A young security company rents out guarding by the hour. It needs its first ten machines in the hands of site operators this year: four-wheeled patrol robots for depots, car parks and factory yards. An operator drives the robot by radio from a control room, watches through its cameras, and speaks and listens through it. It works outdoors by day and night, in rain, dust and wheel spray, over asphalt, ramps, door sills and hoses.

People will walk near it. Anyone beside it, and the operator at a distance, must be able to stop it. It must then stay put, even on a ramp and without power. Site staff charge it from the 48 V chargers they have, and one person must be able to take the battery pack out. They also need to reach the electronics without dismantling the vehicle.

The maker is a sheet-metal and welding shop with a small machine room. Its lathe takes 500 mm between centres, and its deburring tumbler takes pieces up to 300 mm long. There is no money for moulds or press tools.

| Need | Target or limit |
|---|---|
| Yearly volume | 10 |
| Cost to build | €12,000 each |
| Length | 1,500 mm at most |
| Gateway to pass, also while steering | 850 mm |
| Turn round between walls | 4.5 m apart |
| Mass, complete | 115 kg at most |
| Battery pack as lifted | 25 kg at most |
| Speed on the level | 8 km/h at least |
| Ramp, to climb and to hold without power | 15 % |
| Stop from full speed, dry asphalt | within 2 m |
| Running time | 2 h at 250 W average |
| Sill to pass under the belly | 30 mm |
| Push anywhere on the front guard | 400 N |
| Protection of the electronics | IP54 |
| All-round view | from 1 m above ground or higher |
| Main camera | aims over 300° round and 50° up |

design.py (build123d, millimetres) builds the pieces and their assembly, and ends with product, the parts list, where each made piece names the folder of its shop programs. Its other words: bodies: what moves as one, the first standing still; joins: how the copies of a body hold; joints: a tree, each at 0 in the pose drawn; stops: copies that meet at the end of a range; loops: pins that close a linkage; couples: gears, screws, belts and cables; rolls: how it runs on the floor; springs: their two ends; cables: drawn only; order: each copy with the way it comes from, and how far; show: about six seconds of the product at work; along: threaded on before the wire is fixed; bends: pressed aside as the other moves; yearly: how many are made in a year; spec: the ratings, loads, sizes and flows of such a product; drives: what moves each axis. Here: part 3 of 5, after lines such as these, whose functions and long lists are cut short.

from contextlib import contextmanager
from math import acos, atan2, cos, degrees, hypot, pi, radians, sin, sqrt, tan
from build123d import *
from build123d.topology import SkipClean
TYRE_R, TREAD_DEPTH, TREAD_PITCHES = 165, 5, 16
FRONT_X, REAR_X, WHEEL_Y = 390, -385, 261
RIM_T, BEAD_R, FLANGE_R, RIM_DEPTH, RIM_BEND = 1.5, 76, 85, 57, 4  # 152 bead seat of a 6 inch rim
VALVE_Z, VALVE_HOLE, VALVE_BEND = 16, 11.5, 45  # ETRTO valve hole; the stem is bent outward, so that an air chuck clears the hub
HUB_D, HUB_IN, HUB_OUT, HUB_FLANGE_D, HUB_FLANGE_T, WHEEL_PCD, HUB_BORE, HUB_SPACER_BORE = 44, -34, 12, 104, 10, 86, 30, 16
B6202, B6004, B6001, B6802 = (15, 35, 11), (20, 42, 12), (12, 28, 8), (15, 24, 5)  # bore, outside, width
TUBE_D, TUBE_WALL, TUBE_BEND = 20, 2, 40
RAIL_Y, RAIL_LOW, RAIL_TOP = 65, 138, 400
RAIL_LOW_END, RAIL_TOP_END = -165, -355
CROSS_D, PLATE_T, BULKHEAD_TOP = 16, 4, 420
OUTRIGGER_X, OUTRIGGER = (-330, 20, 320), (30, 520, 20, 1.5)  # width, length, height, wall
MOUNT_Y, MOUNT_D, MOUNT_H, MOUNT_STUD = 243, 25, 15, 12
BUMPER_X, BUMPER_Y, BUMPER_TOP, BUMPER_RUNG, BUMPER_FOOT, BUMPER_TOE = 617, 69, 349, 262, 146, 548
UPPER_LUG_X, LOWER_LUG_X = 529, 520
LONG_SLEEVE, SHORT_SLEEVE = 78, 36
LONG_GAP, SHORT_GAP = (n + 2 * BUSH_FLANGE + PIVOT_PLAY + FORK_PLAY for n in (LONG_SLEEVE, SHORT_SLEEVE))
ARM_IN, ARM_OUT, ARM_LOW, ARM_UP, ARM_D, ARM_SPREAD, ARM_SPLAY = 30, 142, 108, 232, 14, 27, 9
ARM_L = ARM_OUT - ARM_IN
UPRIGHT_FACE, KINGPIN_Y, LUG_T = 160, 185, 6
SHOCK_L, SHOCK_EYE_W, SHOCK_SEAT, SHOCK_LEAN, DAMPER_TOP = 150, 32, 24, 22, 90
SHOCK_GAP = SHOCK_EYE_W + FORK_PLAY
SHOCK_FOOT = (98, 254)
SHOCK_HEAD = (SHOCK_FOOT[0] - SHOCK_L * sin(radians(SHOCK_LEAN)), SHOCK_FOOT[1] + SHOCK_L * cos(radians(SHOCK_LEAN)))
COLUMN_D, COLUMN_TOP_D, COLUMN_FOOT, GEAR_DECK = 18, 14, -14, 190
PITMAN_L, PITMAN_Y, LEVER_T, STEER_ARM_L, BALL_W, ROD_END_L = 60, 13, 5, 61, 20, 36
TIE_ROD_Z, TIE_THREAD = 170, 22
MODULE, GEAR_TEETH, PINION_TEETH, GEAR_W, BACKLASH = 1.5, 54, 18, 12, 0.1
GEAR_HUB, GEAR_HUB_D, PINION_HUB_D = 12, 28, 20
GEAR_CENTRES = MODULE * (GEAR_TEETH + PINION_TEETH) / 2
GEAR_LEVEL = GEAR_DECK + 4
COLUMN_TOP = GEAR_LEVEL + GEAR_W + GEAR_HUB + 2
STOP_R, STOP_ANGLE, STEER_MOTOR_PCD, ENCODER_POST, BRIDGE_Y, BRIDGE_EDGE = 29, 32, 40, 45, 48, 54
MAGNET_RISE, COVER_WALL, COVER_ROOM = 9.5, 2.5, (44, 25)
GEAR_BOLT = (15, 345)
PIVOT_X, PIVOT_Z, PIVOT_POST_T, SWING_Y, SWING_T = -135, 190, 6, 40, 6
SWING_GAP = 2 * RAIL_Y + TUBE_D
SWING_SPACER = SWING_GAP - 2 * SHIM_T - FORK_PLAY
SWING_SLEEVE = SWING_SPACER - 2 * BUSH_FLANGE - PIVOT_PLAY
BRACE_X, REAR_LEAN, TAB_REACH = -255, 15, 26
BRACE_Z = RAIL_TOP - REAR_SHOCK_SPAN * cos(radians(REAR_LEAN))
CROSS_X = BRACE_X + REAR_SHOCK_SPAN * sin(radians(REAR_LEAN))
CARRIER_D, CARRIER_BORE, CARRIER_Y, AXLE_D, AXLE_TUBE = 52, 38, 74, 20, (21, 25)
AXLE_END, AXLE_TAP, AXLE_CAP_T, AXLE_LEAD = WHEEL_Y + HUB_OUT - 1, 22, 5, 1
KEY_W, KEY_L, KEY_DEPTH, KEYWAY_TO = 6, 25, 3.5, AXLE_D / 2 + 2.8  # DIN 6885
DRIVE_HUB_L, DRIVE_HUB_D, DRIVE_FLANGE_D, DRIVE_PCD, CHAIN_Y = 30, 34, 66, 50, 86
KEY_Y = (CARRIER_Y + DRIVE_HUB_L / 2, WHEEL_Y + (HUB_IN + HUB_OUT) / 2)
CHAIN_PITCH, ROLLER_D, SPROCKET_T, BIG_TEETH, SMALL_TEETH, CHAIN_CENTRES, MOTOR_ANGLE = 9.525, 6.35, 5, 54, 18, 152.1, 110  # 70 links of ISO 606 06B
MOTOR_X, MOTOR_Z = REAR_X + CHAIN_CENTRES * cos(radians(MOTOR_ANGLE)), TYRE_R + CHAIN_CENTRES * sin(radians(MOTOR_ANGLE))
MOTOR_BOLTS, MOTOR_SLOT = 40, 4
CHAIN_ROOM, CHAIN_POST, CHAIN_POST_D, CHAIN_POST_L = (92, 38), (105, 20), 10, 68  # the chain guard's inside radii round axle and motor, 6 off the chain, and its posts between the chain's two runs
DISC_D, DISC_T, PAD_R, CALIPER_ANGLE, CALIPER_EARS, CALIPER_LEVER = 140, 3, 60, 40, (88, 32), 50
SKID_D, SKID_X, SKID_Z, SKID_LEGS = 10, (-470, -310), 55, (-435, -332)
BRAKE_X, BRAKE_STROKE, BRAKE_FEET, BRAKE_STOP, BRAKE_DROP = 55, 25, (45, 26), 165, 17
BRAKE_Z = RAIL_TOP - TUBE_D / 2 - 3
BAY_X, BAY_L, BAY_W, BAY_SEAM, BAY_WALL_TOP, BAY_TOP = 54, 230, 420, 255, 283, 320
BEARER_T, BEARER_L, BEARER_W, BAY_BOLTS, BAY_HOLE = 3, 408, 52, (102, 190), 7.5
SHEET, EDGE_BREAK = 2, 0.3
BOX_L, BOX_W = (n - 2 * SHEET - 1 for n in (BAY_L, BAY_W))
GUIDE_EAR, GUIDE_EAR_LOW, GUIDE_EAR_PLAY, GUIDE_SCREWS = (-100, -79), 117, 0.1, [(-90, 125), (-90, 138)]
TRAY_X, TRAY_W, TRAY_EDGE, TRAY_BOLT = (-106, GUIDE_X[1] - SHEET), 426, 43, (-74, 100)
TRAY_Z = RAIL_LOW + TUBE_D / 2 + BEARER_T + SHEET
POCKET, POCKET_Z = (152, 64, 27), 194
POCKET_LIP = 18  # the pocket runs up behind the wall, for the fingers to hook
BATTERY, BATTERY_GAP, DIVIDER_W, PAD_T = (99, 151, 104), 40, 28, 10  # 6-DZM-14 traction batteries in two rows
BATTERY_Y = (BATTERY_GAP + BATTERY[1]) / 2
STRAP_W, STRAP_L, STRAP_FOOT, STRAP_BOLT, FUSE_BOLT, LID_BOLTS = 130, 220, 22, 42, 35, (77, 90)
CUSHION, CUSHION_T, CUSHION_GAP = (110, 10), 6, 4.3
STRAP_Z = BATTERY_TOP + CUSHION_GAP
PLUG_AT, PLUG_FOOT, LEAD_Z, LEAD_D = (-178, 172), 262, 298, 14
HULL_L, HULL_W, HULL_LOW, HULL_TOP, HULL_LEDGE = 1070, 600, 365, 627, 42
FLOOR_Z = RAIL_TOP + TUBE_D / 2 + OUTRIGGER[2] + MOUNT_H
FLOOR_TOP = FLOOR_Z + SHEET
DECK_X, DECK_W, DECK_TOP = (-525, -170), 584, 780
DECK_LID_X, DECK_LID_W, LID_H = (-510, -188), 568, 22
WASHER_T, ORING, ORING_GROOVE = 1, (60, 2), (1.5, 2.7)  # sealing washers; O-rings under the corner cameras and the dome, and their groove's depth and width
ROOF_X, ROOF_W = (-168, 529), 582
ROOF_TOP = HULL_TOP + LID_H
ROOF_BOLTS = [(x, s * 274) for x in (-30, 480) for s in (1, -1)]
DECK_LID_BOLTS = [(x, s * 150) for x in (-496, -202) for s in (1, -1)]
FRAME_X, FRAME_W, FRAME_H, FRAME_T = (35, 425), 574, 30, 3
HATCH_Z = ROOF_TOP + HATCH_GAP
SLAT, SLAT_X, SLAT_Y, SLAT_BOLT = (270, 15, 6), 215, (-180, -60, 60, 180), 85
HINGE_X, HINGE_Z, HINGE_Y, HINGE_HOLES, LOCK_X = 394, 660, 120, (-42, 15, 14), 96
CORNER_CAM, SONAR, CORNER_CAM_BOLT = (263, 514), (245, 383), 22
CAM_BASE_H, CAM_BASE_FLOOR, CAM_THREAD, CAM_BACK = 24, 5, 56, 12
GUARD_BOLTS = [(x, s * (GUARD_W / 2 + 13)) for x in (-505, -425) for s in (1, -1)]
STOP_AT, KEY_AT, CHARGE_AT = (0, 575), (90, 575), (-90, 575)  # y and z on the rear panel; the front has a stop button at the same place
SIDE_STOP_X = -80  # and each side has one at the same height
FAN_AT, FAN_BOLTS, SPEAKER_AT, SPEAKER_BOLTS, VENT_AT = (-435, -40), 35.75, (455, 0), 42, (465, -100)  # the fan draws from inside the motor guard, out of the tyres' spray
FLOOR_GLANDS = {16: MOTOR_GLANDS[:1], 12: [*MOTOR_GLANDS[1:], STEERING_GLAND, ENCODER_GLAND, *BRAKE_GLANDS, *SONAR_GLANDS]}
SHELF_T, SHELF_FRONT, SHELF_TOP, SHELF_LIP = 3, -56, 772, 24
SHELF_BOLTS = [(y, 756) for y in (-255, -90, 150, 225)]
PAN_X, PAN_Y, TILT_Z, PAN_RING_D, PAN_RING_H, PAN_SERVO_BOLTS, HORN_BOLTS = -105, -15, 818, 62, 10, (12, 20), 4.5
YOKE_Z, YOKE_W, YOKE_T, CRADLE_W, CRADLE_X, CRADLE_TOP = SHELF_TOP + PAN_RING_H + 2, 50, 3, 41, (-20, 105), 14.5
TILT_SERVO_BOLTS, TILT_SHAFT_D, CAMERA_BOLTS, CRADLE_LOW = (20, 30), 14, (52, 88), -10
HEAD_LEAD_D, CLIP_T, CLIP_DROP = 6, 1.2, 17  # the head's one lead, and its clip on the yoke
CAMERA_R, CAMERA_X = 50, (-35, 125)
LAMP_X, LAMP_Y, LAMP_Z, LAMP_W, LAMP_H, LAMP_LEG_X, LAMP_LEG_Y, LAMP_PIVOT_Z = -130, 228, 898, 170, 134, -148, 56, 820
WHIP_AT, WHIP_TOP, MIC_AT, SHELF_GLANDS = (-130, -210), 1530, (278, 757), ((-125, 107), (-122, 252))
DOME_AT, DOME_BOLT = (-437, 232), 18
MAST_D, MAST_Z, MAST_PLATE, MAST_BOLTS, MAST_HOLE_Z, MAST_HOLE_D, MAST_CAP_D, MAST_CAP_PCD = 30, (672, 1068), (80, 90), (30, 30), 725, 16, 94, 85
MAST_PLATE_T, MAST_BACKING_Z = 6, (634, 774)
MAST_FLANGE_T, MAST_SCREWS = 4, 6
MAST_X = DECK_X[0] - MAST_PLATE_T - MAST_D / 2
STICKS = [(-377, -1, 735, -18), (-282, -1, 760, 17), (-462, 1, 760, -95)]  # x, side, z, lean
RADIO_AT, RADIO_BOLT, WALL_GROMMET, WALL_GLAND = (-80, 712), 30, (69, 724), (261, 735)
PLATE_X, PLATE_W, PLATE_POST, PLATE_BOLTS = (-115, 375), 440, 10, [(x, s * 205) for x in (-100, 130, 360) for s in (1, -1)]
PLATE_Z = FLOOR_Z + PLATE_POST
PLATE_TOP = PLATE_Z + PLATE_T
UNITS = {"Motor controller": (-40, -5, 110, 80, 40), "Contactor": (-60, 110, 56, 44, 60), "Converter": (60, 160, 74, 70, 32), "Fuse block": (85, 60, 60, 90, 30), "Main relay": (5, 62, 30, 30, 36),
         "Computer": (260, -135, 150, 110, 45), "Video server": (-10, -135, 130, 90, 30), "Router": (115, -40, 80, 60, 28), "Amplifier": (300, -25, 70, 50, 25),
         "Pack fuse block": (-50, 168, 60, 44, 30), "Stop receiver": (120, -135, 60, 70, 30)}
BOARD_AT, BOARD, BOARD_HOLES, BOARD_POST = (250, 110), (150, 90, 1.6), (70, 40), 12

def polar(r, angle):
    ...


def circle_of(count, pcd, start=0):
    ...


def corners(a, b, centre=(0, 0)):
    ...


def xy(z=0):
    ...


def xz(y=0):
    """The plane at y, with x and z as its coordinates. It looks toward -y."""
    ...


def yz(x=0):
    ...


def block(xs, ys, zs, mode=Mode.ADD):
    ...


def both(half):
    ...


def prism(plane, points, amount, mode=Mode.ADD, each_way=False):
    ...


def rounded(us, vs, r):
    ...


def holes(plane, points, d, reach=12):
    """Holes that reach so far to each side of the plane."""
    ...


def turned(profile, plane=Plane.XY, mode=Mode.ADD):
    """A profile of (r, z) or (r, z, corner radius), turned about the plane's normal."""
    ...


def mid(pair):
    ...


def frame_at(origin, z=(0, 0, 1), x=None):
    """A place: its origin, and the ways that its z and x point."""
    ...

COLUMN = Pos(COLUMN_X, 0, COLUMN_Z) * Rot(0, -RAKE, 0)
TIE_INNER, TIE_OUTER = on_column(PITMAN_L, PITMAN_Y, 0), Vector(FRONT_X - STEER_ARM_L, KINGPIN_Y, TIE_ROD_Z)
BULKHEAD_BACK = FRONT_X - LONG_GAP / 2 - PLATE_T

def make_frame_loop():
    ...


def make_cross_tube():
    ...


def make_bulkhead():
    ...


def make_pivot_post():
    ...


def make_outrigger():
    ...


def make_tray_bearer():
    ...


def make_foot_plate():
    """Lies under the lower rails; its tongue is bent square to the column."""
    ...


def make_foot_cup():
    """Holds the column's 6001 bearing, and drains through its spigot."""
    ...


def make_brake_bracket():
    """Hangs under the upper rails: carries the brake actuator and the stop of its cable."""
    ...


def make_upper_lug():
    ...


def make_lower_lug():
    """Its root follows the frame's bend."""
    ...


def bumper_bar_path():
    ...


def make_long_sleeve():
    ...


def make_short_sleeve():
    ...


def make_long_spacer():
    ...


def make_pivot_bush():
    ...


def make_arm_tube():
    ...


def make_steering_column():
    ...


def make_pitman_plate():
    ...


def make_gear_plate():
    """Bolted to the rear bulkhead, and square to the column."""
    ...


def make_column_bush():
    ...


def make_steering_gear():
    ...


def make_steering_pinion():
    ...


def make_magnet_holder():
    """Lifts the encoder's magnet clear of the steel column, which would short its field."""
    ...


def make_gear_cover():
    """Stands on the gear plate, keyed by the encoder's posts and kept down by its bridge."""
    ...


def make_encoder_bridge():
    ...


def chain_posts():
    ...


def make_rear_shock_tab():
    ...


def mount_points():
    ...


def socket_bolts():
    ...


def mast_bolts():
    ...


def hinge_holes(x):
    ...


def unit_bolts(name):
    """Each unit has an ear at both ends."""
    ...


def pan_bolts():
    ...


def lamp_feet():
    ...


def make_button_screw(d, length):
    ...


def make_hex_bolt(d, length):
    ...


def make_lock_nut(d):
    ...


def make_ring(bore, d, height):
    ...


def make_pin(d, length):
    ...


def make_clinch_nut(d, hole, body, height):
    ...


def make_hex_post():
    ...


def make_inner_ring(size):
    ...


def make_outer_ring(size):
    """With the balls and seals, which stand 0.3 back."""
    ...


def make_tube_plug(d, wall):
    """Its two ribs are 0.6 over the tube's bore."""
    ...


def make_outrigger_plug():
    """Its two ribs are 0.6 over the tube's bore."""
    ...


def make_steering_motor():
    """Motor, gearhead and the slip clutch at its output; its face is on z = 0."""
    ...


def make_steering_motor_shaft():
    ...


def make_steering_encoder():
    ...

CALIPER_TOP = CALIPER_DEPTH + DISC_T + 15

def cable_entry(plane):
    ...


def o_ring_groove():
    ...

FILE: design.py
def make_whip_antenna():
    top = WHIP_TOP - SHELF_TOP
    with BuildPart() as part:
        turned([(0, -12), (6, -12), (6, 0), (18, 0), (19, 20, 10), (10, 32), (12, 36), (12, 54), (9, 57), (12, 62), (12, 92), (8, 132), (6, 140), (4.5, 142), (4, 184), (1.3, 188), (1.3, top - 5), (2.5, top - 4), (2.5, top), (0, top)])
    return part.part


def make_stick_antenna():
    """On a bulkhead socket along z; the stick points along x."""
    with BuildPart() as part:
        turned([(0, -10), (3, -10), (3, 0), (6, 0), (6, 12), (5, 12), (5, 38, 4), (0, 38)])
        turned([(0, 0), (4.6, 0), (4.6, 25), (3.2, 104, 2.5), (0, 104)], Plane((0, 0, 32), (0, 1, 0), (1, 0, 0)))
    return part.part


def make_radio():
    """Its back is on x = 0, and its aerial points to the robot's right."""
    with BuildPart() as part:
        prism(yz(), rounded(both(52), both(24), 7), 30)
        prism(yz(30), rounded((-10, 44), both(17), 4), 4)
        for y in (-42, -32, -22):
            block((30, 32), (y - 2, y + 2), both(19))
        turned([(0, 50), (7, 50), (7, 72), (5.5, 76), (4, 186, 3), (0, 186)], Plane((14, 0, -9), (1, 0, 0), (0, -1, 0)))
        holes(yz(), [(y, 0) for y in both(RADIO_BOLT)], 4, 10)
        cable_entry(yz())
    return part.part


def make_positioning_dome():
    with BuildPart() as part:
        turned([(0, 0), (40, 0), (40, 22, 3), (37, 25), (38.5, 27), (35, 45), (32, 47), (33, 49), (29, 77, 24), (0, 77)])
        o_ring_groove()
        holes(xy(), [(x, 0) for x in both(DOME_BOLT)], 4, 10)
        cable_entry(xy())
    return part.part


def make_mast_camera():
    with BuildPart() as part:
        turned([(0, 0), (MAST_CAP_D / 2, 0), (MAST_CAP_D / 2, MAST_FLANGE_T, 1), (39, MAST_FLANGE_T), (37, 20), (0, 20)])
        holes(xy(), circle_of(MAST_SCREWS, MAST_CAP_PCD), 3.4, MAST_FLANGE_T)
    return part.part


def make_mast_dome():
    with BuildPart() as part:
        turned([(0, 20), (33.5, 20), (33.5, 63, 33), (0, 63)])
    return part.part


# Where each copy stands, which body carries it, and when it goes in
PLACES, BODIES, JOINS, ORDER = {}, {"frame": []}, [], []
OPEN_STEPS = [ORDER]
UP, DOWN, AHEAD, BACK, LEFT, RIGHT = (0, 0, 1), (0, 0, -1), (1, 0, 0), (-1, 0, 0), (0, 1, 0), (0, -1, 0)
SIDES = {"left": 1, "right": -1}
FLIP = Rot(180, 0, 0)


def listed(vector, digits=4):
    return [round(v, digits) + 0.0 for v in Vector(vector)]


def way_of(place, local=UP):
    return (place * Pos(*local)).position - place.position


def add_copy(piece, place, body="frame"):
    PLACES.setdefault(piece, []).append(place)
    name = f"{piece}-{len(PLACES[piece])}"
    BODIES.setdefault(body, []).append(name)
    return name


def step(names, way, travel=None):
    """way: where the copies come from, or a list of moves from their place outward, or how they are formed in place."""
    how = {"in_place": way} if isinstance(way, str) else {"path": [listed(m) for m in way]} if isinstance(way, list) else {"from": listed(Vector(way).normalized(), 6), "travel": travel}
    OPEN_STEPS[-1].append({"put": list(names), **(how if OPEN_STEPS[-1] else {})})


def put(piece, places, way=None, travel=60, body="frame", **joins):
    """Adds copies that come in from way (their own +z, if it is left out), and joins each as in weld=[copies]."""
    names = [add_copy(piece, place, body) for place in (places if isinstance(places, list) else [places])]
    step(names, way or way_of(PLACES[piece][-1]), travel)
    JOINS.extend([name, other, kind] for kind, others in joins.items() for other in (others if isinstance(others, list) else [others]) for name in names)
    return names if isinstance(places, list) else names[0]


def put_unit(parts, way, travel=60):
    """The parts of one bought unit, each as (piece, place, body)."""
    names = [add_copy(*part) for part in parts]
    step(names, way, travel)
    return names


@contextmanager
def group(name, way=UP, travel=200):
    OPEN_STEPS.append([])
    yield
    steps = OPEN_STEPS.pop()
    first = not OPEN_STEPS[-1]
    OPEN_STEPS[-1].append({"group": name, "steps": steps})
    step(["@" + name], way, travel)
    if first:
        OPEN_STEPS[-1][-1] = {"put": ["@" + name]}


def on(plane, points):
    return [plane.location * Pos(*p) for p in points]


def facing(points, way, x=None):
    return [frame_at(p, way, x) for p in points]


def bolt(size, head, grip, body="frame"):
    """A bolt whose head bears at this place, and its lock nut behind the grip."""
    name = put(f"Bolt {size}", head, travel=int(size.partition("x")[2]) + 3, body=body)
    put(f"Lock nut {size.partition('x')[0]}", head * Pos(0, 0, -grip) * FLIP, travel=22, body=body)
    return name


def put_inside(piece, places, way=None, clear=20, **joins):
    """Fits copies inside the hull, each through the nearer of its two openings."""
    for place in places if isinstance(places, list) else [places]:
        out = Vector(way or way_of(place)) * clear
        x, y, z = place.position + out
        put(piece, place, [out, ((mid(DECK_X) if x < DECK_X[1] else mid(ROOF_X)) - x, 0.6 * y - y, 0), (0, 0, DECK_TOP + 80 - z)], **joins)


def sealed_screws(d, places, inside=False):
    """Screws through the hull's skin, each on a sealing washer."""
    for piece, lift in ((f"Sealing washer M{d}", 0), (f"Screw M{d}x10, thread lock", WASHER_T)):
        seats = [place * Pos(0, 0, lift) for place in places]
        put_inside(piece, seats) if inside else put(piece, seats, travel=20)


def bushes(sleeve, place, length, body, spacer, spacer_body):
    for end in (place, place * FLIP):
        put("Pivot bush", end * Pos(0, 0, length / 2), travel=20, body=body, press=sleeve)
    put(spacer, place, travel=length + 10, body=spacer_body)


def bearing(number, place, way, inner_body, outer_body, seat):
    inner, outer = put_unit([(f"Bearing {number} inner ring", place, inner_body), (f"Bearing {number} outer ring", place, outer_body)], way, 30)
    JOINS.append([outer, seat, "press"])
    return inner


def coil_over(kind, place, name, arm, way):
    return put_unit([(f"{kind} damper body", place, f"{name} damper"), (f"{kind} damper rod", place, f"{name} damper rod"), (f"{kind} spring", place * Pos(0, 0, SHOCK_SEAT), f"{name} damper"),
                     (f"{kind} damper buffer", place, f"{name} damper rod"), (f"{kind} damper sleeve", place, arm), (f"{kind} damper sleeve", place * Pos(0, 0, SHOCK_L), "frame")], way)


# Frame: MIG-welded in a jig
with group("frame"):
    bulkheads = []
    for end, k, x in (("rear", -1, BULKHEAD_BACK), ("front", 1, FRONT_X + LONG_GAP / 2)):
        with group(f"{end} bulkhead", AHEAD, 60):
            bulkheads.append(put("Bulkhead", yz(x).location))
            put("Shock spacer", facing([(FRONT_X + k * (LONG_GAP + SHOCK_GAP) / 4, y, SHOCK_HEAD[1]) for y in both(SHOCK_HEAD[0])], (-k, 0, 0)), travel=20, weld=bulkheads[-1])
    loops = [put("Frame loop", Pos(0, s * RAIL_Y, 0), (0, s, 0), weld=bulkheads) for s in (1, -1)]
    REAR_SHOCK_WAY = Vector(sin(radians(REAR_LEAN)), 0, cos(radians(REAR_LEAN)))

    def shock_tabs(centre, toward, tube_name, body):
        for s in (1, -1):
            place = frame_at(centre + Vector(0, s * SHOCK_GAP / 2, 0), (0, s, 0), toward.cross(Vector(0, s, 0)))
            put("Rear shock tab", place, body=body, weld=tube_name)

    with group("shock bridge", BACK):
        cross = put("Cross tube", frame_at((CROSS_X, 0, RAIL_TOP), AHEAD, LEFT), weld=loops)
        shock_tabs(Vector(CROSS_X, 0, RAIL_TOP), -REAR_SHOCK_WAY, cross, "frame")
    put("Cross tube", frame_at((PIVOT_X, 0, RAIL_LOW), AHEAD, LEFT), BACK, weld=loops)
    for loop, s in zip(loops, (1, -1)):
        put("Pivot post", frame_at((PIVOT_X, s * SWING_GAP / 2, 0), (0, s, 0), (-s, 0, 0)), weld=loop)
        put("Upper lug", xz(s * RAIL_Y + PLATE_T / 2).location * Pos(UPPER_LUG_X, BUMPER_RUNG), AHEAD, weld=loop)
        put("Lower lug", xz(s * RAIL_Y + PLATE_T / 2).location * Pos(LOWER_LUG_X, BUMPER_FOOT), AHEAD, weld=loop)
    with group("column foot", DOWN):
        foot = put("Foot plate", Pos(), weld=loops)
        cup = put("Foot cup", COLUMN * Pos(0, 0, COLUMN_FOOT), weld=foot)
    put("Tray bearer", [Pos(BAY_X + s * BAY_BOLTS[0], 0, RAIL_LOW + TUBE_D / 2) * Rot(0, 0, 90 + 90 * s) for s in (-1, 1)], [(0, 0, 50), (0, 300, 0)], weld=loops)
    with group("brake bracket", [(0, 0, -10), (30, 0, 0), (0, 200, 0)]):
        bracket = put("Brake bracket", Pos(BRAKE_X, 0, RAIL_TOP - TUBE_D / 2), weld=loops)
        put("Clinch nut M5", on(xy(RAIL_TOP - TUBE_D / 2), corners(*BRAKE_FEET, (BRAKE_X, 0))), travel=20, press=bracket)
    outriggers = put("Outrigger", [Pos(x, 0, RAIL_TOP + TUBE_D / 2) for x in OUTRIGGER_X], weld=loops)
for loop, s in zip(loops, (1, -1)):
    put("Rail plug", facing([(RAIL_LOW_END, s * RAIL_Y, RAIL_LOW), (RAIL_TOP_END, s * RAIL_Y, RAIL_TOP)], BACK), travel=20, press=loop)
    for name, x in zip(outriggers, OUTRIGGER_X):
        put("Outrigger plug", frame_at((x, s * OUTRIGGER[1] / 2, RAIL_TOP + (TUBE_D + OUTRIGGER[2]) / 2), (0, s, 0)), travel=20, press=name)
put("Rubber mount", on(xy(FLOOR_Z - MOUNT_H), mount_points()))
put("Lock nut M6", [p * FLIP for p in on(xy(FLOOR_Z - MOUNT_H - OUTRIGGER[3]), mount_points())], travel=35)

# Steering
COLUMN_WAY = way_of(COLUMN)
foot_ring = bearing(6001, COLUMN * Pos(0, 0, COLUMN_FOOT), COLUMN_WAY, "column", "frame", cup)
STEER_MOTOR = COLUMN * Pos(GEAR_CENTRES, 0, GEAR_DECK - PLATE_T)
BRIDGE = COLUMN * Pos(0, 0, GEAR_DECK + ENCODER_POST)
with group("steering unit", [COLUMN_WAY * 11, (-43, 0, 0), (0, 0, 320)]):
    with group("column"):
        column = put("Steering column", COLUMN, body="column")
        put("Pitman plate", COLUMN * Pos(0, 0, BALL_W / 2), -COLUMN_WAY, body="column", weld=column)
    with group("gear plate", COLUMN_WAY, 60):
        gear_plate = put("Gear plate", Pos())
        put("Column bush", COLUMN * Pos(0, 0, GEAR_DECK - PLATE_T) * FLIP, press=gear_plate)
        put_unit([("Steering motor", STEER_MOTOR, "frame"), ("Steering motor shaft", STEER_MOTOR * Rot(0, 0, 10), "steering pinion")], -COLUMN_WAY)
        put("Screw M4x10, thread lock", [STEER_MOTOR * Pos(*p, PLATE_T) for p in circle_of(4, STEER_MOTOR_PCD, 45)], travel=20)
    with group("steering gear", COLUMN_WAY, 60):
        gear = put("Steering gear", COLUMN * Pos(0, 0, GEAR_LEVEL), body="column")
        put("Stop pin", COLUMN * Pos(-STOP_R, 0, GEAR_DECK - PLATE_T), -COLUMN_WAY, body="column", press=gear)
    PIN_LEVEL = GEAR_LEVEL + GEAR_W + GEAR_HUB / 2
    put("Gear pin", COLUMN * frame_at((0, -GEAR_HUB_D / 2, PIN_LEVEL), LEFT), body="column", press=[gear, column])
    PINION = COLUMN * Pos(GEAR_CENTRES, 0, 0) * Rot(0, 0, 180 / PINION_TEETH)
    pinion = put("Steering pinion", PINION * Pos(0, 0, GEAR_LEVEL), body="steering pinion")
    put("Pinion pin", PINION * frame_at((0, -PINION_HUB_D / 2, PIN_LEVEL), LEFT), body="steering pinion", press=[pinion, "Steering motor shaft-1"])
    holder = put("Magnet holder", COLUMN * Pos(0, 0, COLUMN_TOP), body="column", glue=column)
    put("Magnet", COLUMN * Pos(0, 0, COLUMN_TOP + MAGNET_RISE - 3), body="column", glue=holder)
    put("Encoder post", [COLUMN * Pos(0, y, GEAR_DECK) for y in both(BRIDGE_Y)])
    put("Screw M4x10, thread lock", [COLUMN * Pos(0, y, GEAR_DECK - PLATE_T) * FLIP for y in both(BRIDGE_Y)], travel=20)
JOINS.append([foot_ring, column, "press"])
for y in both(GEAR_BOLT[0]):
    bolt("M6x20", frame_at((BULKHEAD_BACK + PLATE_T, y, GEAR_BOLT[1]), AHEAD), 2 * PLATE_T)
put("Gear cover", COLUMN * Pos(0, 0, GEAR_DECK), travel=120)
put("Encoder bridge", BRIDGE)
put("Screw M4x10, thread lock", [BRIDGE * Pos(0, y, SHELF_T) for y in both(BRIDGE_Y)], travel=20)
put("Steering encoder", BRIDGE * Pos(0, 0, SHELF_T))
put("Screw M3x6, thread lock", [BRIDGE * Pos(0, y, SHELF_T + 3) for y in both(17)], travel=20)

# Front suspension, one side after the other
SHOCK_WAY = {}

for side, s in SIDES.items():
    corner, out = Pos(FRONT_X, 0, 0) * Rot(0, 0, 90 - 90 * s), (0, s, 0)
    pivot = lambda y, z: frame_at((FRONT_X, s * y, z), AHEAD)
    SHOCK_WAY[side] = Vector(0, -s * sin(radians(SHOCK_LEAN)), cos(radians(SHOCK_LEAN)))
    coil_over("Front", frame_at((FRONT_X, s * SHOCK_FOOT[0], SHOCK_FOOT[1]), SHOCK_WAY[side]), side, f"{side} upper arm", [SHOCK_WAY[side] * -40, (0, s * 200, 0)])
    bolt("M8x110", pivot(*SHOCK_HEAD) * Pos(0, 0, LONG_GAP / 2 + PLATE_T), LONG_GAP + 2 * PLATE_T)
    for level, z in (("lower", ARM_LOW), ("upper", ARM_UP)):
        arm = f"{side} {level} arm"
        with group(arm, (0, s, -0.2 * (level == "upper"))):
            with group(f"{arm} weldment"):
                inner = put("Long sleeve", pivot(ARM_IN, z), body=arm)
                spread, (a, b) = ARM_SPREAD - ARM_L / 2 * tan(radians(ARM_SPLAY)), polar(1, ARM_SPLAY)
                tubes = put("Arm tube", [corner * frame_at((k * spread, mid((ARM_IN, ARM_OUT)), z), (-k * a, -b, 0), (-k * b, a, 0)) for k in (1, -1)], out, body=arm, weld=inner)
                outer = put("Short sleeve", pivot(ARM_OUT, z), out, body=arm, weld=tubes)
                for name, x in zip(tubes if level == "upper" else (), (SHOCK_GAP / 2, -SHOCK_GAP / 2 - PLATE_T)):
                    put("Shock tab", corner * yz(x).location * Pos(*SHOCK_FOOT), UP, body=arm, weld=name)
            bushes(inner, pivot(ARM_IN, z), LONG_SLEEVE, arm, "Long spacer", "frame")
            bushes(outer, pivot(ARM_OUT, z), SHORT_SLEEVE, arm, "Short spacer", f"{side} upright")
        bolt("M8x110", pivot(ARM_IN, z) * Pos(0, 0, LONG_GAP / 2 + PLATE_T), LONG_GAP + 2 * PLATE_T)
    bolt("M8x55", pivot(*SHOCK_FOOT) * Pos(0, 0, SHOCK_GAP / 2 + PLATE_T), SHOCK_GAP + 2 * PLATE_T, f"{side} upper arm")
    with group(f"{side} upright", out):
        upright = put("Upright", corner * Pos(0, ARM_OUT, 0), body=f"{side} upright")
        put("Kingpin lug", [corner * Pos(0, KINGPIN_Y, z) for z in (TYRE_R + LONG_GAP / 2, TYRE_R - LONG_GAP / 2 - LUG_T)], out, body=f"{side} upright", weld=upright)
    for z in (ARM_LOW, ARM_UP):
        bolt("M8x60", pivot(ARM_OUT, z) * Pos(0, 0, SHORT_GAP / 2 + PLATE_T), SHORT_GAP + 2 * PLATE_T, f"{side} upright")
    kingpin, knuckle = Pos(FRONT_X, s * KINGPIN_Y, TYRE_R), f"{side} knuckle"
    with group(knuckle, out):
        with group(f"{knuckle} weldment"):
            barrel = put("Long sleeve", kingpin, body=knuckle)
            put("Steering arm", frame_at((FRONT_X, s * KINGPIN_Y, TIE_ROD_Z + BALL_W / 2 + LEVER_T * (s < 0)), (0, 0, s)), UP, body=knuckle, weld=barrel)
            put("Stub axle", frame_at((FRONT_X, s * WHEEL_Y, TYRE_R), out), body=knuckle, weld=barrel)
        bushes(barrel, kingpin, LONG_SLEEVE, knuckle, "Long spacer", f"{side} upright")
    bolt("M8x110", kingpin * Pos(0, 0, LONG_GAP / 2 + LUG_T), LONG_GAP + 2 * LUG_T, f"{side} upright")
    near, far = (Vector(p.X, s * p.Y, p.Z) for p in (TIE_INNER, TIE_OUTER))
    along, rod = (far - near).normalized(), f"{side} tie rod"
    with group(rod, [(0, s * 1, -1), (0, s * 200, 0)]):
        put("Tie rod", frame_at((near + far) / 2, along), body=rod)
        for centre, way, up, body in ((near, along, COLUMN_WAY, "column"), (far, -along, Vector(UP), knuckle)):
            put("Thin nut M8", frame_at(centre + way * ROD_END_L, way), -way, 30, body=rod)
            put_unit([("Rod end", frame_at(centre, up - way * up.dot(way), way), rod), ("Rod end ball", frame_at(centre, up), body)], -way, 30)
    for centre, up, body in ((near, COLUMN_WAY, "column"), (far, UP, knuckle)):
        bolt("M8x35", frame_at(centre, up) * Pos(0, 0, BALL_W / 2 + LEVER_T), BALL_W + LEVER_T, body)

# Swingarm, axle and drive
AXLE = {s: frame_at((REAR_X, 0, TYRE_R), (0, s, 0), UP) for s in (1, -1)}
SWING_PIVOT = frame_at((PIVOT_X, 0, PIVOT_Z), LEFT)
CHAIN_WAY = Vector(MOTOR_X - REAR_X, 0, MOTOR_Z - TYRE_R).normalized()
MOTOR = frame_at((MOTOR_X, SWING_Y, MOTOR_Z), LEFT, CHAIN_WAY)
CHAIN_SIDE = frame_at((REAR_X, SWING_Y + SWING_T, TYRE_R), LEFT, CHAIN_WAY)
CALIPER = xz(-SWING_Y - SWING_T).location * Pos(REAR_X, TYRE_R) * Rot(0, 0, CALIPER_ANGLE)
LEVER = CALIPER * Pos(PAD_R, 0, CALIPER_TOP) * Rot(0, 0, 90 - CALIPER_ANGLE)
with group("swingarm", BACK, 450):
    with group("swingarm weldment"):
        brace = put("Swingarm brace", frame_at((BRACE_X, 0, BRACE_Z), LEFT), body="swingarm")
        shock_tabs(Vector(BRACE_X, 0, BRACE_Z), REAR_SHOCK_WAY, brace, "swingarm")
        plates = [put("Motor side plate", xz(SWING_Y + SWING_T).location, LEFT, body="swingarm", weld=brace), put("Brake side plate", xz(-SWING_Y).location, RIGHT, body="swingarm", weld=brace)]
        sleeve = put("Swingarm sleeve", SWING_PIVOT, travel=160, body="swingarm", weld=plates)
        carrier = put("Axle carrier", AXLE[1], travel=160, body="swingarm", weld=plates)
        put("Guard post", [CHAIN_SIDE * Pos(*p) for p in chain_posts()], body="swingarm", weld=plates[0])
        for plate, s in zip(plates, (1, -1)):
            put("Skid rod", frame_at((SKID_X[0], s * (SWING_Y + SWING_T / 2), SKID_Z), AHEAD), DOWN, body="swingarm", weld=plate)
    bushes(sleeve, SWING_PIVOT, SWING_SLEEVE, "swingarm", "Swingarm spacer", "frame")
    put("Chain guard back", CHAIN_SIDE, travel=80, body="swingarm")
    bearing(6004, AXLE[1] * Pos(0, 0, CARRIER_Y - B6004[2]), LEFT, "rear axle", "swingarm", carrier)
    put("Bearing spacer", AXLE[-1], travel=150, body="rear axle")
    bearing(6004, AXLE[-1] * Pos(0, 0, CARRIER_Y - B6004[2]), RIGHT, "rear axle", "swingarm", carrier)
    put("Rear axle", AXLE[1], travel=400, body="rear axle")
    for s, wheel, thickness in ((1, "Axle sprocket", SPROCKET_T), (-1, "Brake disc", DISC_T)):
        key = lambda y: put("Key", AXLE[s] * frame_at((AXLE_D / 2 - KEY_DEPTH, 0, y), AHEAD, UP), UP, 20, body="rear axle")
        key(KEY_Y[0])
        with group(wheel.lower(), (0, s, 0), 240):
            put("Drive hub", AXLE[s] * Pos(0, 0, CARRIER_Y), body="rear axle")
            put(wheel, AXLE[s] * Pos(0, 0, CHAIN_Y), body="rear axle")
            put("Cap screw M6x12, thread lock", [AXLE[s] * Pos(*p, CHAIN_Y + thickness) for p in circle_of(4, DRIVE_PCD, 45)], travel=20, body="rear axle")
        put("Axle sleeve", AXLE[s] * Pos(0, 0, mid((CARRIER_Y + DRIVE_HUB_L, WHEEL_Y + HUB_IN))), travel=200, body="rear axle")
        key(KEY_Y[1])
    put_unit([("Drive motor", MOTOR, "swingarm"), ("Drive motor shaft", MOTOR, "motor shaft"), ("Brake release lever", MOTOR, "brake release")], RIGHT, 200)
    put("Washer M8", [MOTOR * Pos(*p, SWING_T) for p in corners(MOTOR_BOLTS, MOTOR_BOLTS)], travel=20, body="swingarm")
    put("Bolt M8x20, thread lock", [MOTOR * Pos(*p, SWING_T + 1.6) for p in corners(MOTOR_BOLTS, MOTOR_BOLTS)], travel=30, body="swingarm")
    put("Motor sprocket", MOTOR * Pos(0, 0, CHAIN_Y - SWING_Y), body="motor shaft")
    put("Washer M12", MOTOR * Pos(0, 0, CHAIN_Y - SWING_Y + SPROCKET_T), body="motor shaft")
    put("Lock nut M12", MOTOR * Pos(0, 0, CHAIN_Y - SWING_Y + SPROCKET_T + 2.5), body="motor shaft")
    put("Chain", frame_at((REAR_X, CHAIN_Y, TYRE_R), LEFT, CHAIN_WAY), "opened", body="swingarm")
    with group("chain guard", LEFT, 240):
        guard_rim = put("Chain guard rim", CHAIN_SIDE * Pos(0, 0, SHEET), body="swingarm")
        put("Chain guard face", CHAIN_SIDE * Pos(0, 0, CHAIN_POST_L), body="swingarm", weld=guard_rim)
    put("Screw M5x10, thread lock", [CHAIN_SIDE * Pos(*p, CHAIN_POST_L + SHEET) for p in chain_posts()], travel=20, body="swingarm")
    put_unit([("Brake caliper", CALIPER, "swingarm"), ("Caliper lever", LEVER, "caliper lever")], way_of(CALIPER, AHEAD), 80)
    put("Cap screw M6x14, thread lock", [CALIPER * Pos(CALIPER_EARS[0], y, 8) for y in both(CALIPER_EARS[1])], travel=25, body="swingarm")
for s in (1, -1):  # the shims fill the gap between the posts; the bolt clamps them on the spacer, which alone sets the bushes' end play
    put("Swingarm shim", frame_at((PIVOT_X, s * SWING_SPACER / 2, PIVOT_Z), (0, s, 0)), [(-40, 0, 0), (0, s * 300, 0)])
bolt("M8x180", SWING_PIVOT * Pos(0, 0, SWING_GAP / 2 + PIVOT_POST_T), SWING_GAP + 2 * PIVOT_POST_T)
REAR_SHOCK_FOOT = Vector(BRACE_X, 0, BRACE_Z) + REAR_SHOCK_WAY * TAB_REACH
REAR_SHOCK_HEAD = REAR_SHOCK_FOOT + REAR_SHOCK_WAY * SHOCK_L
coil_over("Rear", frame_at(REAR_SHOCK_FOOT, REAR_SHOCK_WAY, LEFT), "rear", "swingarm", [(-40, 0, 0), (0, 0, 240)])
for eye, body in ((REAR_SHOCK_FOOT, "swingarm"), (REAR_SHOCK_HEAD, "frame")):
    bolt("M8x55", frame_at(eye, RIGHT) * Pos(0, 0, SHOCK_GAP / 2 + PLATE_T), SHOCK_GAP + 2 * PLATE_T, body)
ACTUATOR = Pos(BRAKE_X, 0, BRAKE_Z)
put_unit([("Brake actuator", ACTUATOR, "frame"), ("Brake actuator rod", ACTUATOR, "brake rod")], LEFT, 200)
put("Screw M5x10, thread lock", [ACTUATOR * Pos(*p, -4) * FLIP for p in corners(*BRAKE_FEET)], travel=20)
ADJUSTER = frame_at((BRAKE_X - BRAKE_STOP - BEARER_T / 2, 0, BRAKE_Z - BRAKE_DROP), BACK)
with group("cable adjuster", [(-18, 0, 0), (0, 0, 120)]):
    put("Cable adjuster", ADJUSTER)
    put("Thin nut M6", ADJUSTER, AHEAD, 22)
put("Thin nut M6", ADJUSTER * Pos(0, 0, -BEARER_T) * FLIP, [(16, 0, 0), (0, 0, -40), (40, 0, 0), (0, 200, 0)])

# Bumper
with group("bumper", AHEAD):
    bar = put("Bumper bar", Pos(BUMPER_X, 0, BUMPER_TOP))
    legs = [put("Bumper leg", xz(BUMPER_Y).location * Pos(BUMPER_X, BUMPER_TOP), DOWN, weld=bar)]
    rung = put("Bumper rung", frame_at((BUMPER_X, 0, BUMPER_RUNG), UP, LEFT), RIGHT, weld=legs[0])
    legs.append(put("Bumper leg", xz(-BUMPER_Y).location * Pos(BUMPER_X, BUMPER_TOP), [(0, -8, 0), (0, 0, -60)], weld=[bar, rung]))
    for leg, s in zip(legs, (1, -1)):
        put("Bumper stay", xz(s * BUMPER_Y + PLATE_T / 2).location * Pos(UPPER_LUG_X, BUMPER_RUNG), BACK, weld=leg)
        put("Bumper tab", xz(s * BUMPER_Y + PLATE_T / 2).location * Pos(LOWER_LUG_X, BUMPER_FOOT), BACK, weld=leg)
for tip, knee, *_ in (bumper_bar_path(), bumper_bar_path()[::-1]):
    put("Bumper plug", Pos(BUMPER_X, 0, BUMPER_TOP) * frame_at(tip, Vector(tip) - Vector(knee)), travel=20, press=bar)
for s in (1, -1):
    for x, z in ((UPPER_LUG_X, BUMPER_RUNG), (LOWER_LUG_X, BUMPER_FOOT)):
        bolt("M8x20", frame_at((x, s * (BUMPER_Y + PLATE_T / 2), z), (0, s, 0)), 2 * PLATE_T)

# Battery bay: the box slides out to the left once its four screws are out
BAY, STRAP = Pos(BAY_X, 0, TRAY_Z), Pos(BAY_X, 0, STRAP_Z)
with group("battery tray", [(0, 0, 50), (0, 400, 0)]):
    tray = put("Battery tray", Pos(0, 0, TRAY_Z))
    for s in (1, -1):
        put("Clinch nut M4", facing([(x, s * (TRAY_W / 2 - SHEET), z) for x, z in GUIDE_SCREWS], (0, -s, 0)), travel=20, press=tray)
    put("Tray guide", Pos(0, 0, TRAY_Z))
    for s in (1, -1):
        put("Screw M4x8, thread lock", facing([(x, s * (TRAY_W / 2 + GUIDE_EAR_PLAY + SHEET), z) for x, z in GUIDE_SCREWS], (0, s, 0)), travel=20)
for y in both(TRAY_BOLT[1]):
    bolt("M6x16", Pos(TRAY_BOLT[0], y, TRAY_Z + SHEET), 2 * SHEET + BEARER_T)
LEAD_GLAND = frame_at((BAY_X - BAY_L / 2, PLUG_AT[1], LEAD_Z), BACK)
with group("battery box", LEFT, 450):
    with group("battery box weldment"):
        box = put("Battery box", BAY)
        put("Clinch nut M6", [BAY * Pos(*p, SHEET) for p in corners(*BAY_BOLTS)], travel=140, press=box)
        put("Handle pocket", [frame_at((BAY_X, s * (BOX_W / 2 - SHEET - POCKET[2]), POCKET_Z + POCKET_LIP / 2), (0, s, 0)) for s in (1, -1)], UP, 140, weld=box)
        with group("battery divider", UP, 140):
            divider = put("Battery divider", BAY * Pos(0, 0, SHEET), weld=box)
            put("Clinch nut M5", [STRAP * Pos(x, 0, -SHEET) * FLIP for x in both(STRAP_BOLT)], travel=20, press=divider)
    put("Battery pad", [BAY * Pos(0, y, SHEET) for y in both(BATTERY_Y)], travel=140, glue=box)
    for x, y in corners(BATTERY[0] / 2, BATTERY_Y):
        put("Battery", BAY * Pos(x, y, SHEET) * Rot(0, 0, 0 if y > 0 else 180), travel=140)
    with group("battery strap", UP, 60):
        strap = put("Battery strap", STRAP)
        put("Clinch nut M5", [Pos(BAY_X + x, y, BAY_TOP - 2 * SHEET) * FLIP for x, y in corners(*LID_BOLTS)], travel=20, press=strap)
        put("Clinch nut M4", [STRAP * Pos(0, y) * FLIP for y in both(FUSE_BOLT)], travel=20, press=strap)
        put("Battery cushion", [STRAP * Pos(0, y, -CUSHION_T) for y in both(BATTERY_Y)], DOWN, 20, glue=strap)
        put("Main fuse block", STRAP * Pos(0, 0, SHEET) * Rot(0, 0, 90))
        put("Screw M4x8, thread lock", [STRAP * Pos(0, y, SHEET + 4) for y in both(FUSE_BOLT)], travel=20)
    put("Screw M5x10, thread lock", [STRAP * Pos(x, 0, SHEET) for x in both(STRAP_BOLT)], travel=20)  # they start with the cushions slack, and draw the strap down on the divider
    with group("battery lid", UP, 80):
        put("Battery lid", Pos(BAY_X, 0, BAY_TOP))
        put("Gland M20", LEAD_GLAND)
        put("Gland nut M20", LEAD_GLAND * Pos(0, 0, -SHEET) * FLIP, travel=20)
    put("Screw M5x8, thread lock", on(xy(BAY_TOP), corners(*LID_BOLTS, (BAY_X, 0))), travel=20)
put("Cap screw M6x14, thread lock", [BAY * Pos(*p, -SHEET - BEARER_T) * FLIP for p in corners(*BAY_BOLTS)], travel=25)

# Wheels
for x, end in ((FRONT_X, "front"), (REAR_X, "rear")):
    for side, s in SIDES.items():
        hub, out = frame_at((x, s * WHEEL_Y, TYRE_R), (0, s, 0), UP), (0, s, 0)
        wheel, shaft = (f"{side} wheel", f"{side} knuckle") if end == "front" else ("rear axle", "rear axle")
        with group(f"{side} {end} hub", out):
            seat = put(f"{end.capitalize()} hub", hub, body=wheel)
            if end == "front":
                bearing(6202, hub * Pos(0, 0, HUB_IN), (0, -s, 0), shaft, wheel, seat)
                put("Hub spacer", hub * Pos(0, 0, mid((HUB_IN, HUB_OUT))), body=shaft)
                bearing(6202, hub * Pos(0, 0, HUB_OUT - B6202[2]), out, shaft, wheel, seat)
        for piece, z in (("Washer M12", 0), ("Lock nut M12", 2.5)) if end == "front" else (("Axle cap", AXLE_CAP_T / 2), ("Bolt M10x25, thread lock", AXLE_CAP_T)):
            put(piece, hub * Pos(0, 0, HUB_OUT + z), body=shaft)
        with group(f"{side} {end} wheel", out):
            inner_half = put("Inner rim half", hub * FLIP, body=wheel)
            outer_half = put("Outer rim half", hub, body=wheel, weld=inner_half)
            valve = hub * frame_at((-59.55, 0, VALVE_Z), AHEAD)
            put("Tyre valve", valve, travel=15, body=wheel)
            put("Valve nut", valve * Pos(0, 0, -1.05) * FLIP, travel=20, body=wheel)
            # The beads are levered over the flange, one side lying in the well, and 0.5 bar of air seats them
            put("Tyre", frame_at((x, s * WHEEL_Y, TYRE_R), LEFT, UP), out, 150, body=wheel, press=[inner_half, outer_half])
        put("Wheel screw M8x12, thread lock", [hub * Pos(*p, RIM_T) for p in circle_of(3, WHEEL_PCD)], travel=70, body=wheel)

# Hull: its sheets get their nuts and standoffs under the press, are TIG-welded and coated; it is then fitted out and set on the six rubber mounts
ENDS = {"front": yz(HULL_L / 2).location, "rear": frame_at((-HULL_L / 2, 0, 0), BACK, RIGHT)}
FLOOR, UNDER_FLOOR = xy(FLOOR_TOP), xy(FLOOR_Z)
CAMERA_SEATS = {end: [panel * Pos(u, CORNER_CAM[1]) for u in both(CORNER_CAM[0])] for end, panel in ENDS.items()}
O_RING = Pos(0, 0, ORING_GROOVE[0] / 2)
STOP_SEATS = [ENDS["front"] * Pos(*STOP_AT), *[frame_at((SIDE_STOP_X, s * HULL_W / 2, STOP_AT[1]), (0, s, 0)) for s in (1, -1)]]  # besides the one on the rear panel
with group("hull", UP, 350):
    with group("hull weldment"):
        with group("hull shell"):
            shell = put("Hull shell", Pos())
            put("Standoff M4x22", on(xy(HULL_TOP - SHEET), ROOF_BOLTS), DOWN, 30, press=shell)
        with group("hull floor", DOWN, 120):
            floor = put("Hull floor", FLOOR.location, weld=shell)
            put("Standoff M4x10", on(UNDER_FLOOR, PLATE_BOLTS), DOWN, 20, press=floor)
            put("Clinch nut M5", on(FLOOR, GUARD_BOLTS), travel=20, press=floor)
        panels = {}
        for end, panel in ENDS.items():
            with group(f"hull {end}", way_of(panel), 60):
                panels[end] = put(f"Hull {end}", panel, weld=[shell, floor])
                put("Clinch nut M4", [seat * Pos(0, v, -SHEET) * FLIP for seat in CAMERA_SEATS[end] for v in both(CORNER_CAM_BOLT)], travel=20, press=panels[end])
        with group("deck box"):
            deck = put("Deck box", Pos(0, 0, DECK_TOP), weld=shell)
            put("Standoff M4x22", on(xy(DECK_TOP - SHEET), DECK_LID_BOLTS), DOWN, 30, press=deck)
            put("Mast backing", yz(DECK_X[0] + SHEET).location, DOWN, 160, weld=deck)
    for d, points in FLOOR_GLANDS.items():
        put_inside(f"Gland M{d}", on(FLOOR, points), clear=40)
        put(f"Gland nut M{d}", [p * FLIP for p in on(UNDER_FLOOR, points)], travel=40)
    put_inside("Vent filter", FLOOR.location * Pos(*VENT_AT), glue=floor)
    put("Wall grommet", yz(DECK_X[1]).location * Pos(*WALL_GROMMET), travel=20, press=deck)  # silicone seals the leads in it, and isn't drawn
    put("Battery socket", UNDER_FLOOR.location * Pos(*PLUG_AT), DOWN, 100)
    put("Screw M4x16", [p * FLIP for p in on(xy(FLOOR_Z - 6), socket_bolts())], travel=90)
    put_inside("Lock nut M4", on(FLOOR, socket_bolts()), clear=30)
    for piece, centre, half, flange, size in (("Fan", FAN_AT, FAN_BOLTS, 25, "M4x35"), ("Loudspeaker", SPEAKER_AT, SPEAKER_BOLTS, 6, "M4x16")):
        put(piece, FLOOR.location * Pos(*centre), [(0, 0, 20), (-60 if piece == "Loudspeaker" else 40, 0, 0), (0, 0, 400)])
        put(f"Screw {size}", [p * FLIP for p in on(UNDER_FLOOR, corners(half, half, centre))], travel=40)
        put_inside("Lock nut M4", on(xy(FLOOR_TOP + flange), corners(half, half, centre)), clear=50)
    put("Motor guard", UNDER_FLOOR.location, DOWN, 100)
    put("Screw M5x8, thread lock", [p * FLIP for p in on(xy(FLOOR_Z - SHEET), GUARD_BOLTS)], travel=20)
    for end, panel in ENDS.items():
        put("Cable bush", CAMERA_SEATS[end], travel=20, press=panels[end])
        put("O-ring 60x2", [seat * O_RING for seat in CAMERA_SEATS[end]], travel=20)
        put("Corner camera base", CAMERA_SEATS[end])
        put("Screw M4x10, thread lock", [seat * Pos(0, v, CAM_BASE_FLOOR) for seat in CAMERA_SEATS[end] for v in both(CORNER_CAM_BOLT)], travel=35)
        put("Corner camera", CAMERA_SEATS[end])
        put("Ultrasonic sensor", [panel * Pos(u, SONAR[1]) for u in both(SONAR[0])], snap=panels[end])
    for piece, (y, z) in (("Emergency stop button", STOP_AT), ("Key switch", KEY_AT), ("Charge socket", CHARGE_AT)):
        put(piece, ENDS["rear"] * Pos(-y, z))
        put_inside("Panel nut M22", ENDS["rear"] * Pos(-y, z, -SHEET) * FLIP, clear=50)
    for stop_seat in STOP_SEATS:
        put("Emergency stop button", stop_seat)
        put_inside("Panel nut M22", stop_seat * Pos(0, 0, -SHEET) * FLIP, clear=50)
put("Wide washer M6", on(FLOOR, mount_points()), travel=20)
put("Lock nut M6", on(xy(FLOOR_TOP + 1.6), mount_points()), travel=20)
put_unit([(piece, UNDER_FLOOR.location * Pos(*PLUG_AT), "frame") for piece in ("Battery plug", "Battery plug nut")], DOWN)
JOINS.append(["Battery plug-1", "Battery socket-1", "press"])  # its sleeves grip the pins, and the lid's catch keeps it in
BOARD_Z = PLATE_Z + BOARD_POST
with group("electronics", UP, 200):
    plate = put("Electronics plate", Pos(0, 0, PLATE_Z))
    put("Standoff M3x12", on(xy(PLATE_Z), corners(*BOARD_HOLES, BOARD_AT)), DOWN, 20, press=plate)
    put("Control board", Pos(*BOARD_AT, BOARD_Z))
    put("Screw M3x6, thread lock", on(xy(BOARD_Z + BOARD[2]), corners(*BOARD_HOLES, BOARD_AT)), travel=20)
    for name, (x, y, *_) in UNITS.items():
        put(name, Pos(x, y, PLATE_TOP))
    put("Screw M4x6, thread lock", on(xy(PLATE_TOP + 2), [p for name in UNITS for p in unit_bolts(name)]), travel=20)
put("Screw M4x10, thread lock", on(xy(PLATE_TOP), PLATE_BOLTS), travel=20)

# Roof with its hatch
ROOF, HATCH, LOCK = xy(ROOF_TOP), xy(HATCH_Z), Pos(LOCK_X, 0, HATCH_Z + SHEET)
put("Roof seal", Pos(0, 0, HULL_TOP), glue=shell)
with group("roof", UP, 200):
    with group("roof weldment"):
        roof = put("Roof", ROOF.location)
        bars = put("Frame side bar", [Pos(mid(FRAME_X), s * FRAME_W / 2, ROOF_TOP) * Rot(0, 0, 90 + 90 * s) for s in (1, -1)], weld=roof)
        put("Frame end bar", [Pos(x, 0, ROOF_TOP) * Rot(0, 0, a) for x, a in zip(FRAME_X, (-90, 90))], weld=[roof, *bars])
    put("Clinch nut M4", [p * FLIP for p in on(xy(ROOF_TOP - SHEET), hinge_holes(HINGE_HOLES[1]))], press=roof)
    put("Hatch seal", ROOF.location, glue=roof)
    with group("hatch", [(0, 0, 0.01), (20, 0, 0), (0, 0, 60)]):
        hatch = put("Hatch", HATCH.location, body="hatch")
        put("Clinch nut M4", [p * FLIP for p in on(HATCH, hinge_holes(HINGE_HOLES[0]))], body="hatch", press=hatch)
        put("Slat", [Pos(SLAT_X, y, HATCH_Z + SHEET) for y in SLAT_Y], body="hatch")
        put("Hatch rib", [Pos(SLAT_X + s * SLAT_BOLT, 0, HATCH_Z) * Rot(0, 0, 90 + 90 * s) for s in (1, -1)], DOWN, body="hatch")
        put("Screw M4x10, thread lock", [p * FLIP for p in on(xy(HATCH_Z - SHEET), [(SLAT_X + x, y) for x in both(SLAT_BOLT) for y in SLAT_Y])], travel=20, body="hatch")
        put("Lock body", LOCK, body="hatch")
        put("Lock nut M19", LOCK * Pos(0, 0, -SHEET) * FLIP, body="hatch")
    put("Lock cam", LOCK, DOWN, body="lock")
    put("Lock wing", LOCK, body="lock")
    for y in both(HINGE_Y):
        put_unit([("Hinge leaf", Pos(HINGE_X, y, HINGE_Z), "frame"), ("Hinge strap", Pos(HINGE_X, y, HINGE_Z), "hatch")], UP)
    put("Screw M4x8, thread lock", on(xy(ROOF_TOP + 3), hinge_holes(HINGE_HOLES[1])), travel=20)
    put("Screw M4x8, thread lock", on(xy(HATCH_Z + SHEET + 2.5), hinge_holes(HINGE_HOLES[0])), travel=20, body="hatch")
sealed_screws(4, on(ROOF, ROOF_BOLTS))

# Deck: radio, antennas, mast, shelf with camera head and lamp, lid
FRONT_WALL = yz(DECK_X[1]).location
put("Cable bush", FRONT_WALL * Pos(*RADIO_AT), travel=20, press=deck)
put("Radio modem", Pos(DECK_X[1], *RADIO_AT), AHEAD)
sealed_screws(4, facing([(DECK_X[1] - SHEET, RADIO_AT[0] + y, RADIO_AT[1]) for y in both(RADIO_BOLT)], BACK), inside=True)
put("Gland M12", FRONT_WALL * Pos(*WALL_GLAND))
put_inside("Gland nut M12", FRONT_WALL * Pos(*WALL_GLAND, -SHEET) * FLIP)
for x, s, z, lean in STICKS:
    socket = frame_at((x, s * DECK_W / 2, z), (0, s, 0), (sin(radians(lean)), 0, cos(radians(lean))))
    put("Stick antenna", socket)
    put_inside("Thin nut M6", socket * Pos(0, 0, -SHEET) * FLIP)
put("Cable bush", yz(DECK_X[0] + SHEET).location * Pos(0, MAST_HOLE_Z), travel=20, press=deck)
with group("mast", BACK):
    with group("mast weldment"):
        mast = put("Mast", Pos(MAST_X, 0, MAST_Z[0]))
        put("Mast plate", yz(DECK_X[0] - MAST_PLATE_T).location * Pos(0, MAST_HOLE_Z), weld=mast)
        put("Mast cap", Pos(MAST_X, 0, MAST_Z[1]), weld=mast)
    put_unit([(piece, Pos(MAST_X, 0, MAST_Z[1] + SHELF_T), "frame") for piece in ("Mast camera", "Mast camera dome")], UP)
    put("Screw M3x12", [Pos(MAST_X, 0, MAST_Z[1]) * Pos(*p, SHELF_T + MAST_FLANGE_T) for p in circle_of(MAST_SCREWS, MAST_CAP_PCD)], travel=20)
    put("Lock nut M3", [Pos(MAST_X, 0, MAST_Z[1]) * Pos(*p) * FLIP for p in circle_of(MAST_SCREWS, MAST_CAP_PCD)], travel=20)
put("Screw M5x16, thread lock", facing([(DECK_X[0] - MAST_PLATE_T, y, z) for y, z in mast_bolts()], BACK), travel=20)
SHELF, PAN, TILT = xy(SHELF_TOP), Pos(PAN_X, PAN_Y, SHELF_TOP), Pos(PAN_X, PAN_Y, TILT_Z)
CAMERA = TILT * Pos(0, 0, CRADLE_TOP + CAMERA_R)
with group("shelf", AHEAD, 150):
    shelf = put("Sensor shelf", SHELF.location)
    put("Clinch nut M5", facing([(DECK_X[1] + SHELF_T, y, z) for y, z in SHELF_BOLTS], AHEAD), [(10, 0, 0), (0, 0, -40)], press=shelf)
    put("Clinch nut M5", [p * FLIP for p in on(xy(SHELF_TOP - SHELF_T), lamp_feet())], press=shelf)
    put_unit([("Pan servo", PAN * Pos(0, 0, -SHELF_T), "frame"), ("Pan servo horn", PAN * Pos(0, 0, -SHELF_T), "pan")], DOWN)
    with group("pan bearing", UP, 30):  # pressed on the bench: a tube anvil passes the ring's bore and backs the inner ring
        pan_ring = put("Pan ring", PAN)
        pan_bearing = bearing(6802, PAN * Pos(0, 0, PAN_RING_H - B6802[2]), UP, "pan", "frame", pan_ring)
        put("Pan spindle", PAN * Pos(0, 0, PAN_RING_H), body="pan", press=pan_bearing)
    put("Screw M3x20, thread lock", [PAN * Pos(*p, PAN_RING_H) for p in pan_bolts()], travel=30)
    put("Pan yoke", TILT, body="pan")
    put("Screw M3x20, thread lock", [Pos(PAN_X, PAN_Y + y, YOKE_Z + YOKE_T) for y in both(HORN_BOLTS)], travel=50, body="pan")
    with group("camera", UP, 60):
        put("Camera cradle", TILT, body="tilt")
        put_unit([(piece, CAMERA, "tilt") for piece in ("Camera", "Camera lens", "Camera sun shield")], UP)
        put("Screw M4x8, thread lock", [TILT * Pos(x, 0, CRADLE_TOP - SHEET) * FLIP for x in CAMERA_BOLTS], travel=30, body="tilt")
        put_unit([("Tilt servo", TILT, "tilt"), ("Tilt servo shaft", TILT, "pan")], DOWN)
        for s in (1, -1):
            put("Screw M3x6, thread lock", [TILT * frame_at((x, s * CRADLE_W / 2, 0), (0, s, 0)) for x in TILT_SERVO_BOLTS], travel=20, body="tilt")
    put("Lead clip", TILT * frame_at((0, YOKE_W / 2, -HORN_BOLTS), LEFT), body="pan")
    for s in (1, -1):
        put("Screw M3x8, thread lock", [TILT * frame_at((0, s * (YOKE_W / 2 + CLIP_T * (s > 0 > z)), z), (0, s, 0)) for z in both(HORN_BOLTS)], travel=20, body="pan")
    put("Gland M12", on(SHELF, SHELF_GLANDS))
    put("Whip antenna", SHELF.location * Pos(*WHIP_AT))
    put("Gland nut M12", [p * FLIP for p in on(xy(SHELF_TOP - SHELF_T), [*SHELF_GLANDS, WHIP_AT])], travel=30)
    put("Microphone", yz(SHELF_FRONT).location * Pos(*MIC_AT))
    put("Thin nut M8", yz(SHELF_FRONT - SHELF_T).location * Pos(*MIC_AT) * FLIP, travel=20)
    put("Lamp bracket", Pos(LAMP_LEG_X, LAMP_Y, SHELF_TOP))
    put("Screw M5x10, thread lock", on(xy(SHELF_TOP + SHELF_T), lamp_feet()), travel=20)
    put_unit([(piece, Pos(LAMP_X, LAMP_Y, LAMP_Z), "frame") for piece in ("Infrared lamp", "Lamp array")], UP)
    for s in (1, -1):
        put("Screw M5x12, thread lock", frame_at((LAMP_LEG_X, LAMP_Y + s * (LAMP_LEG_Y + SHELF_T / 2), LAMP_PIVOT_Z), (0, s, 0)), travel=20)
sealed_screws(5, facing([(DECK_X[1] - SHEET, y, z) for y, z in SHELF_BOLTS], BACK), inside=True)
put("Deck seal", Pos(0, 0, DECK_TOP), [(0, 0, 26), (0, 600, 0)], glue=deck)
LID = xy(DECK_TOP + LID_H)
with group("deck lid", [(0, 0, 24), (0, 600, 0)]):
    lid = put("Deck lid", LID.location)
    put("Cable bush", LID.location * Pos(*DOME_AT), travel=30, press=lid)
    put("O-ring 60x2", LID.location * Pos(*DOME_AT) * O_RING, travel=20)
    put("Positioning dome", LID.location * Pos(*DOME_AT))
    put("Screw M4x10, thread lock", [LID.location * Pos(DOME_AT[0] + x, DOME_AT[1], -SHEET) * FLIP for x in both(DOME_BOLT)], travel=30)
sealed_screws(4, on(LID, DECK_LID_BOLTS))


def copies(piece, shape):
    return [place * shape for place in PLACES[piece]]


if __name__ == "__main__":
    assembly = Compound(children=[
        *copies("Bulkhead", make_bulkhead()),  # Bulkhead
        *copies("Frame loop", make_frame_loop()),  # Frame loop
        *copies("Cross tube", make_cross_tube()),  # Cross tube
        *copies("Rear shock tab", make_rear_shock_tab()),  # Rear shock tab
        *copies("Pivot post", make_pivot_post()),  # Pivot post
        *copies("Upper lug", make_upper_lug()),  # Upper lug
        *copies("Lower lug", make_lower_lug()),  # Lower lug
        *copies("Foot plate", make_foot_plate()),  # Foot plate
        *copies("Foot cup", make_foot_cup()),  # Foot cup
        *copies("Tray bearer", make_tray_bearer()),  # Tray bearer
        *copies("Brake bracket", make_brake_bracket()),  # Brake bracket
        *copies("Clinch nut M5", make_clinch_nut(5, 6.4, 8.7, 2)),  # Clinch nut M5
        *copies("Outrigger", make_outrigger()),  # Outrigger
        *copies("Rail plug", make_tube_plug(TUBE_D, TUBE_WALL)),  # Rail plug
        *copies("Outrigger plug", make_outrigger_plug()),  # Outrigger plug
        *copies("Bearing 6001 inner ring", make_inner_ring(B6001)),  # Bearing 6001 inner ring
        *copies("Bearing 6001 outer ring", make_outer_ring(B6001)),  # Bearing 6001 outer ring
        *copies("Steering column", make_steering_column()),  # Steering column
        *copies("Pitman plate", make_pitman_plate()),  # Pitman plate
        *copies("Gear plate", make_gear_plate()),  # Gear plate
        *copies("Column bush", make_column_bush()),  # Column bush
        *copies("Steering motor", make_steering_motor()),  # Steering motor
        *copies("Steering motor shaft", make_steering_motor_shaft()),  # Steering motor shaft
        *copies("Screw M4x10, thread lock", make_button_screw(4, 10)),  # Screw M4x10, thread lock
        *copies("Steering gear", make_steering_gear()),  # Steering gear
        *copies("Stop pin", make_ring(3.6, 6, 20)),  # Stop pin
        *copies("Gear pin", make_ring(3, 5, 28)),  # Gear pin
        *copies("Steering pinion", make_steering_pinion()),  # Steering pinion

        *copies("Pinion pin", make_ring(2.4, 4, 20)),  # Pinion pin
        *copies("Magnet holder", make_magnet_holder()),  # Magnet holder
        *copies("Magnet", make_pin(6, 3)),  # Magnet
        *copies("Encoder post", make_hex_post()),  # Encoder post
        *copies("Bolt M6x20", make_hex_bolt(6, 20)),  # Bolt M6x20
        *copies("Lock nut M6", make_lock_nut(6)),  # Lock nut M6
        *copies("Gear cover", make_gear_cover()),  # Gear cover
        *copies("Encoder bridge", make_encoder_bridge()),  # Encoder bridge
        *copies("Steering encoder", make_steering_encoder()),  # Steering encoder
        *copies("Screw M3x6, thread lock", make_button_screw(3, 6)),  # Screw M3x6, thread lock
        *copies("Long sleeve", make_long_sleeve()),  # Long sleeve
        *copies("Arm tube", make_arm_tube()),  # Arm tube
        *copies("Short sleeve", make_short_sleeve()),  # Short sleeve
        *copies("Pivot bush", make_pivot_bush()),  # Pivot bush
        *copies("Long spacer", make_long_spacer()),  # Long spacer
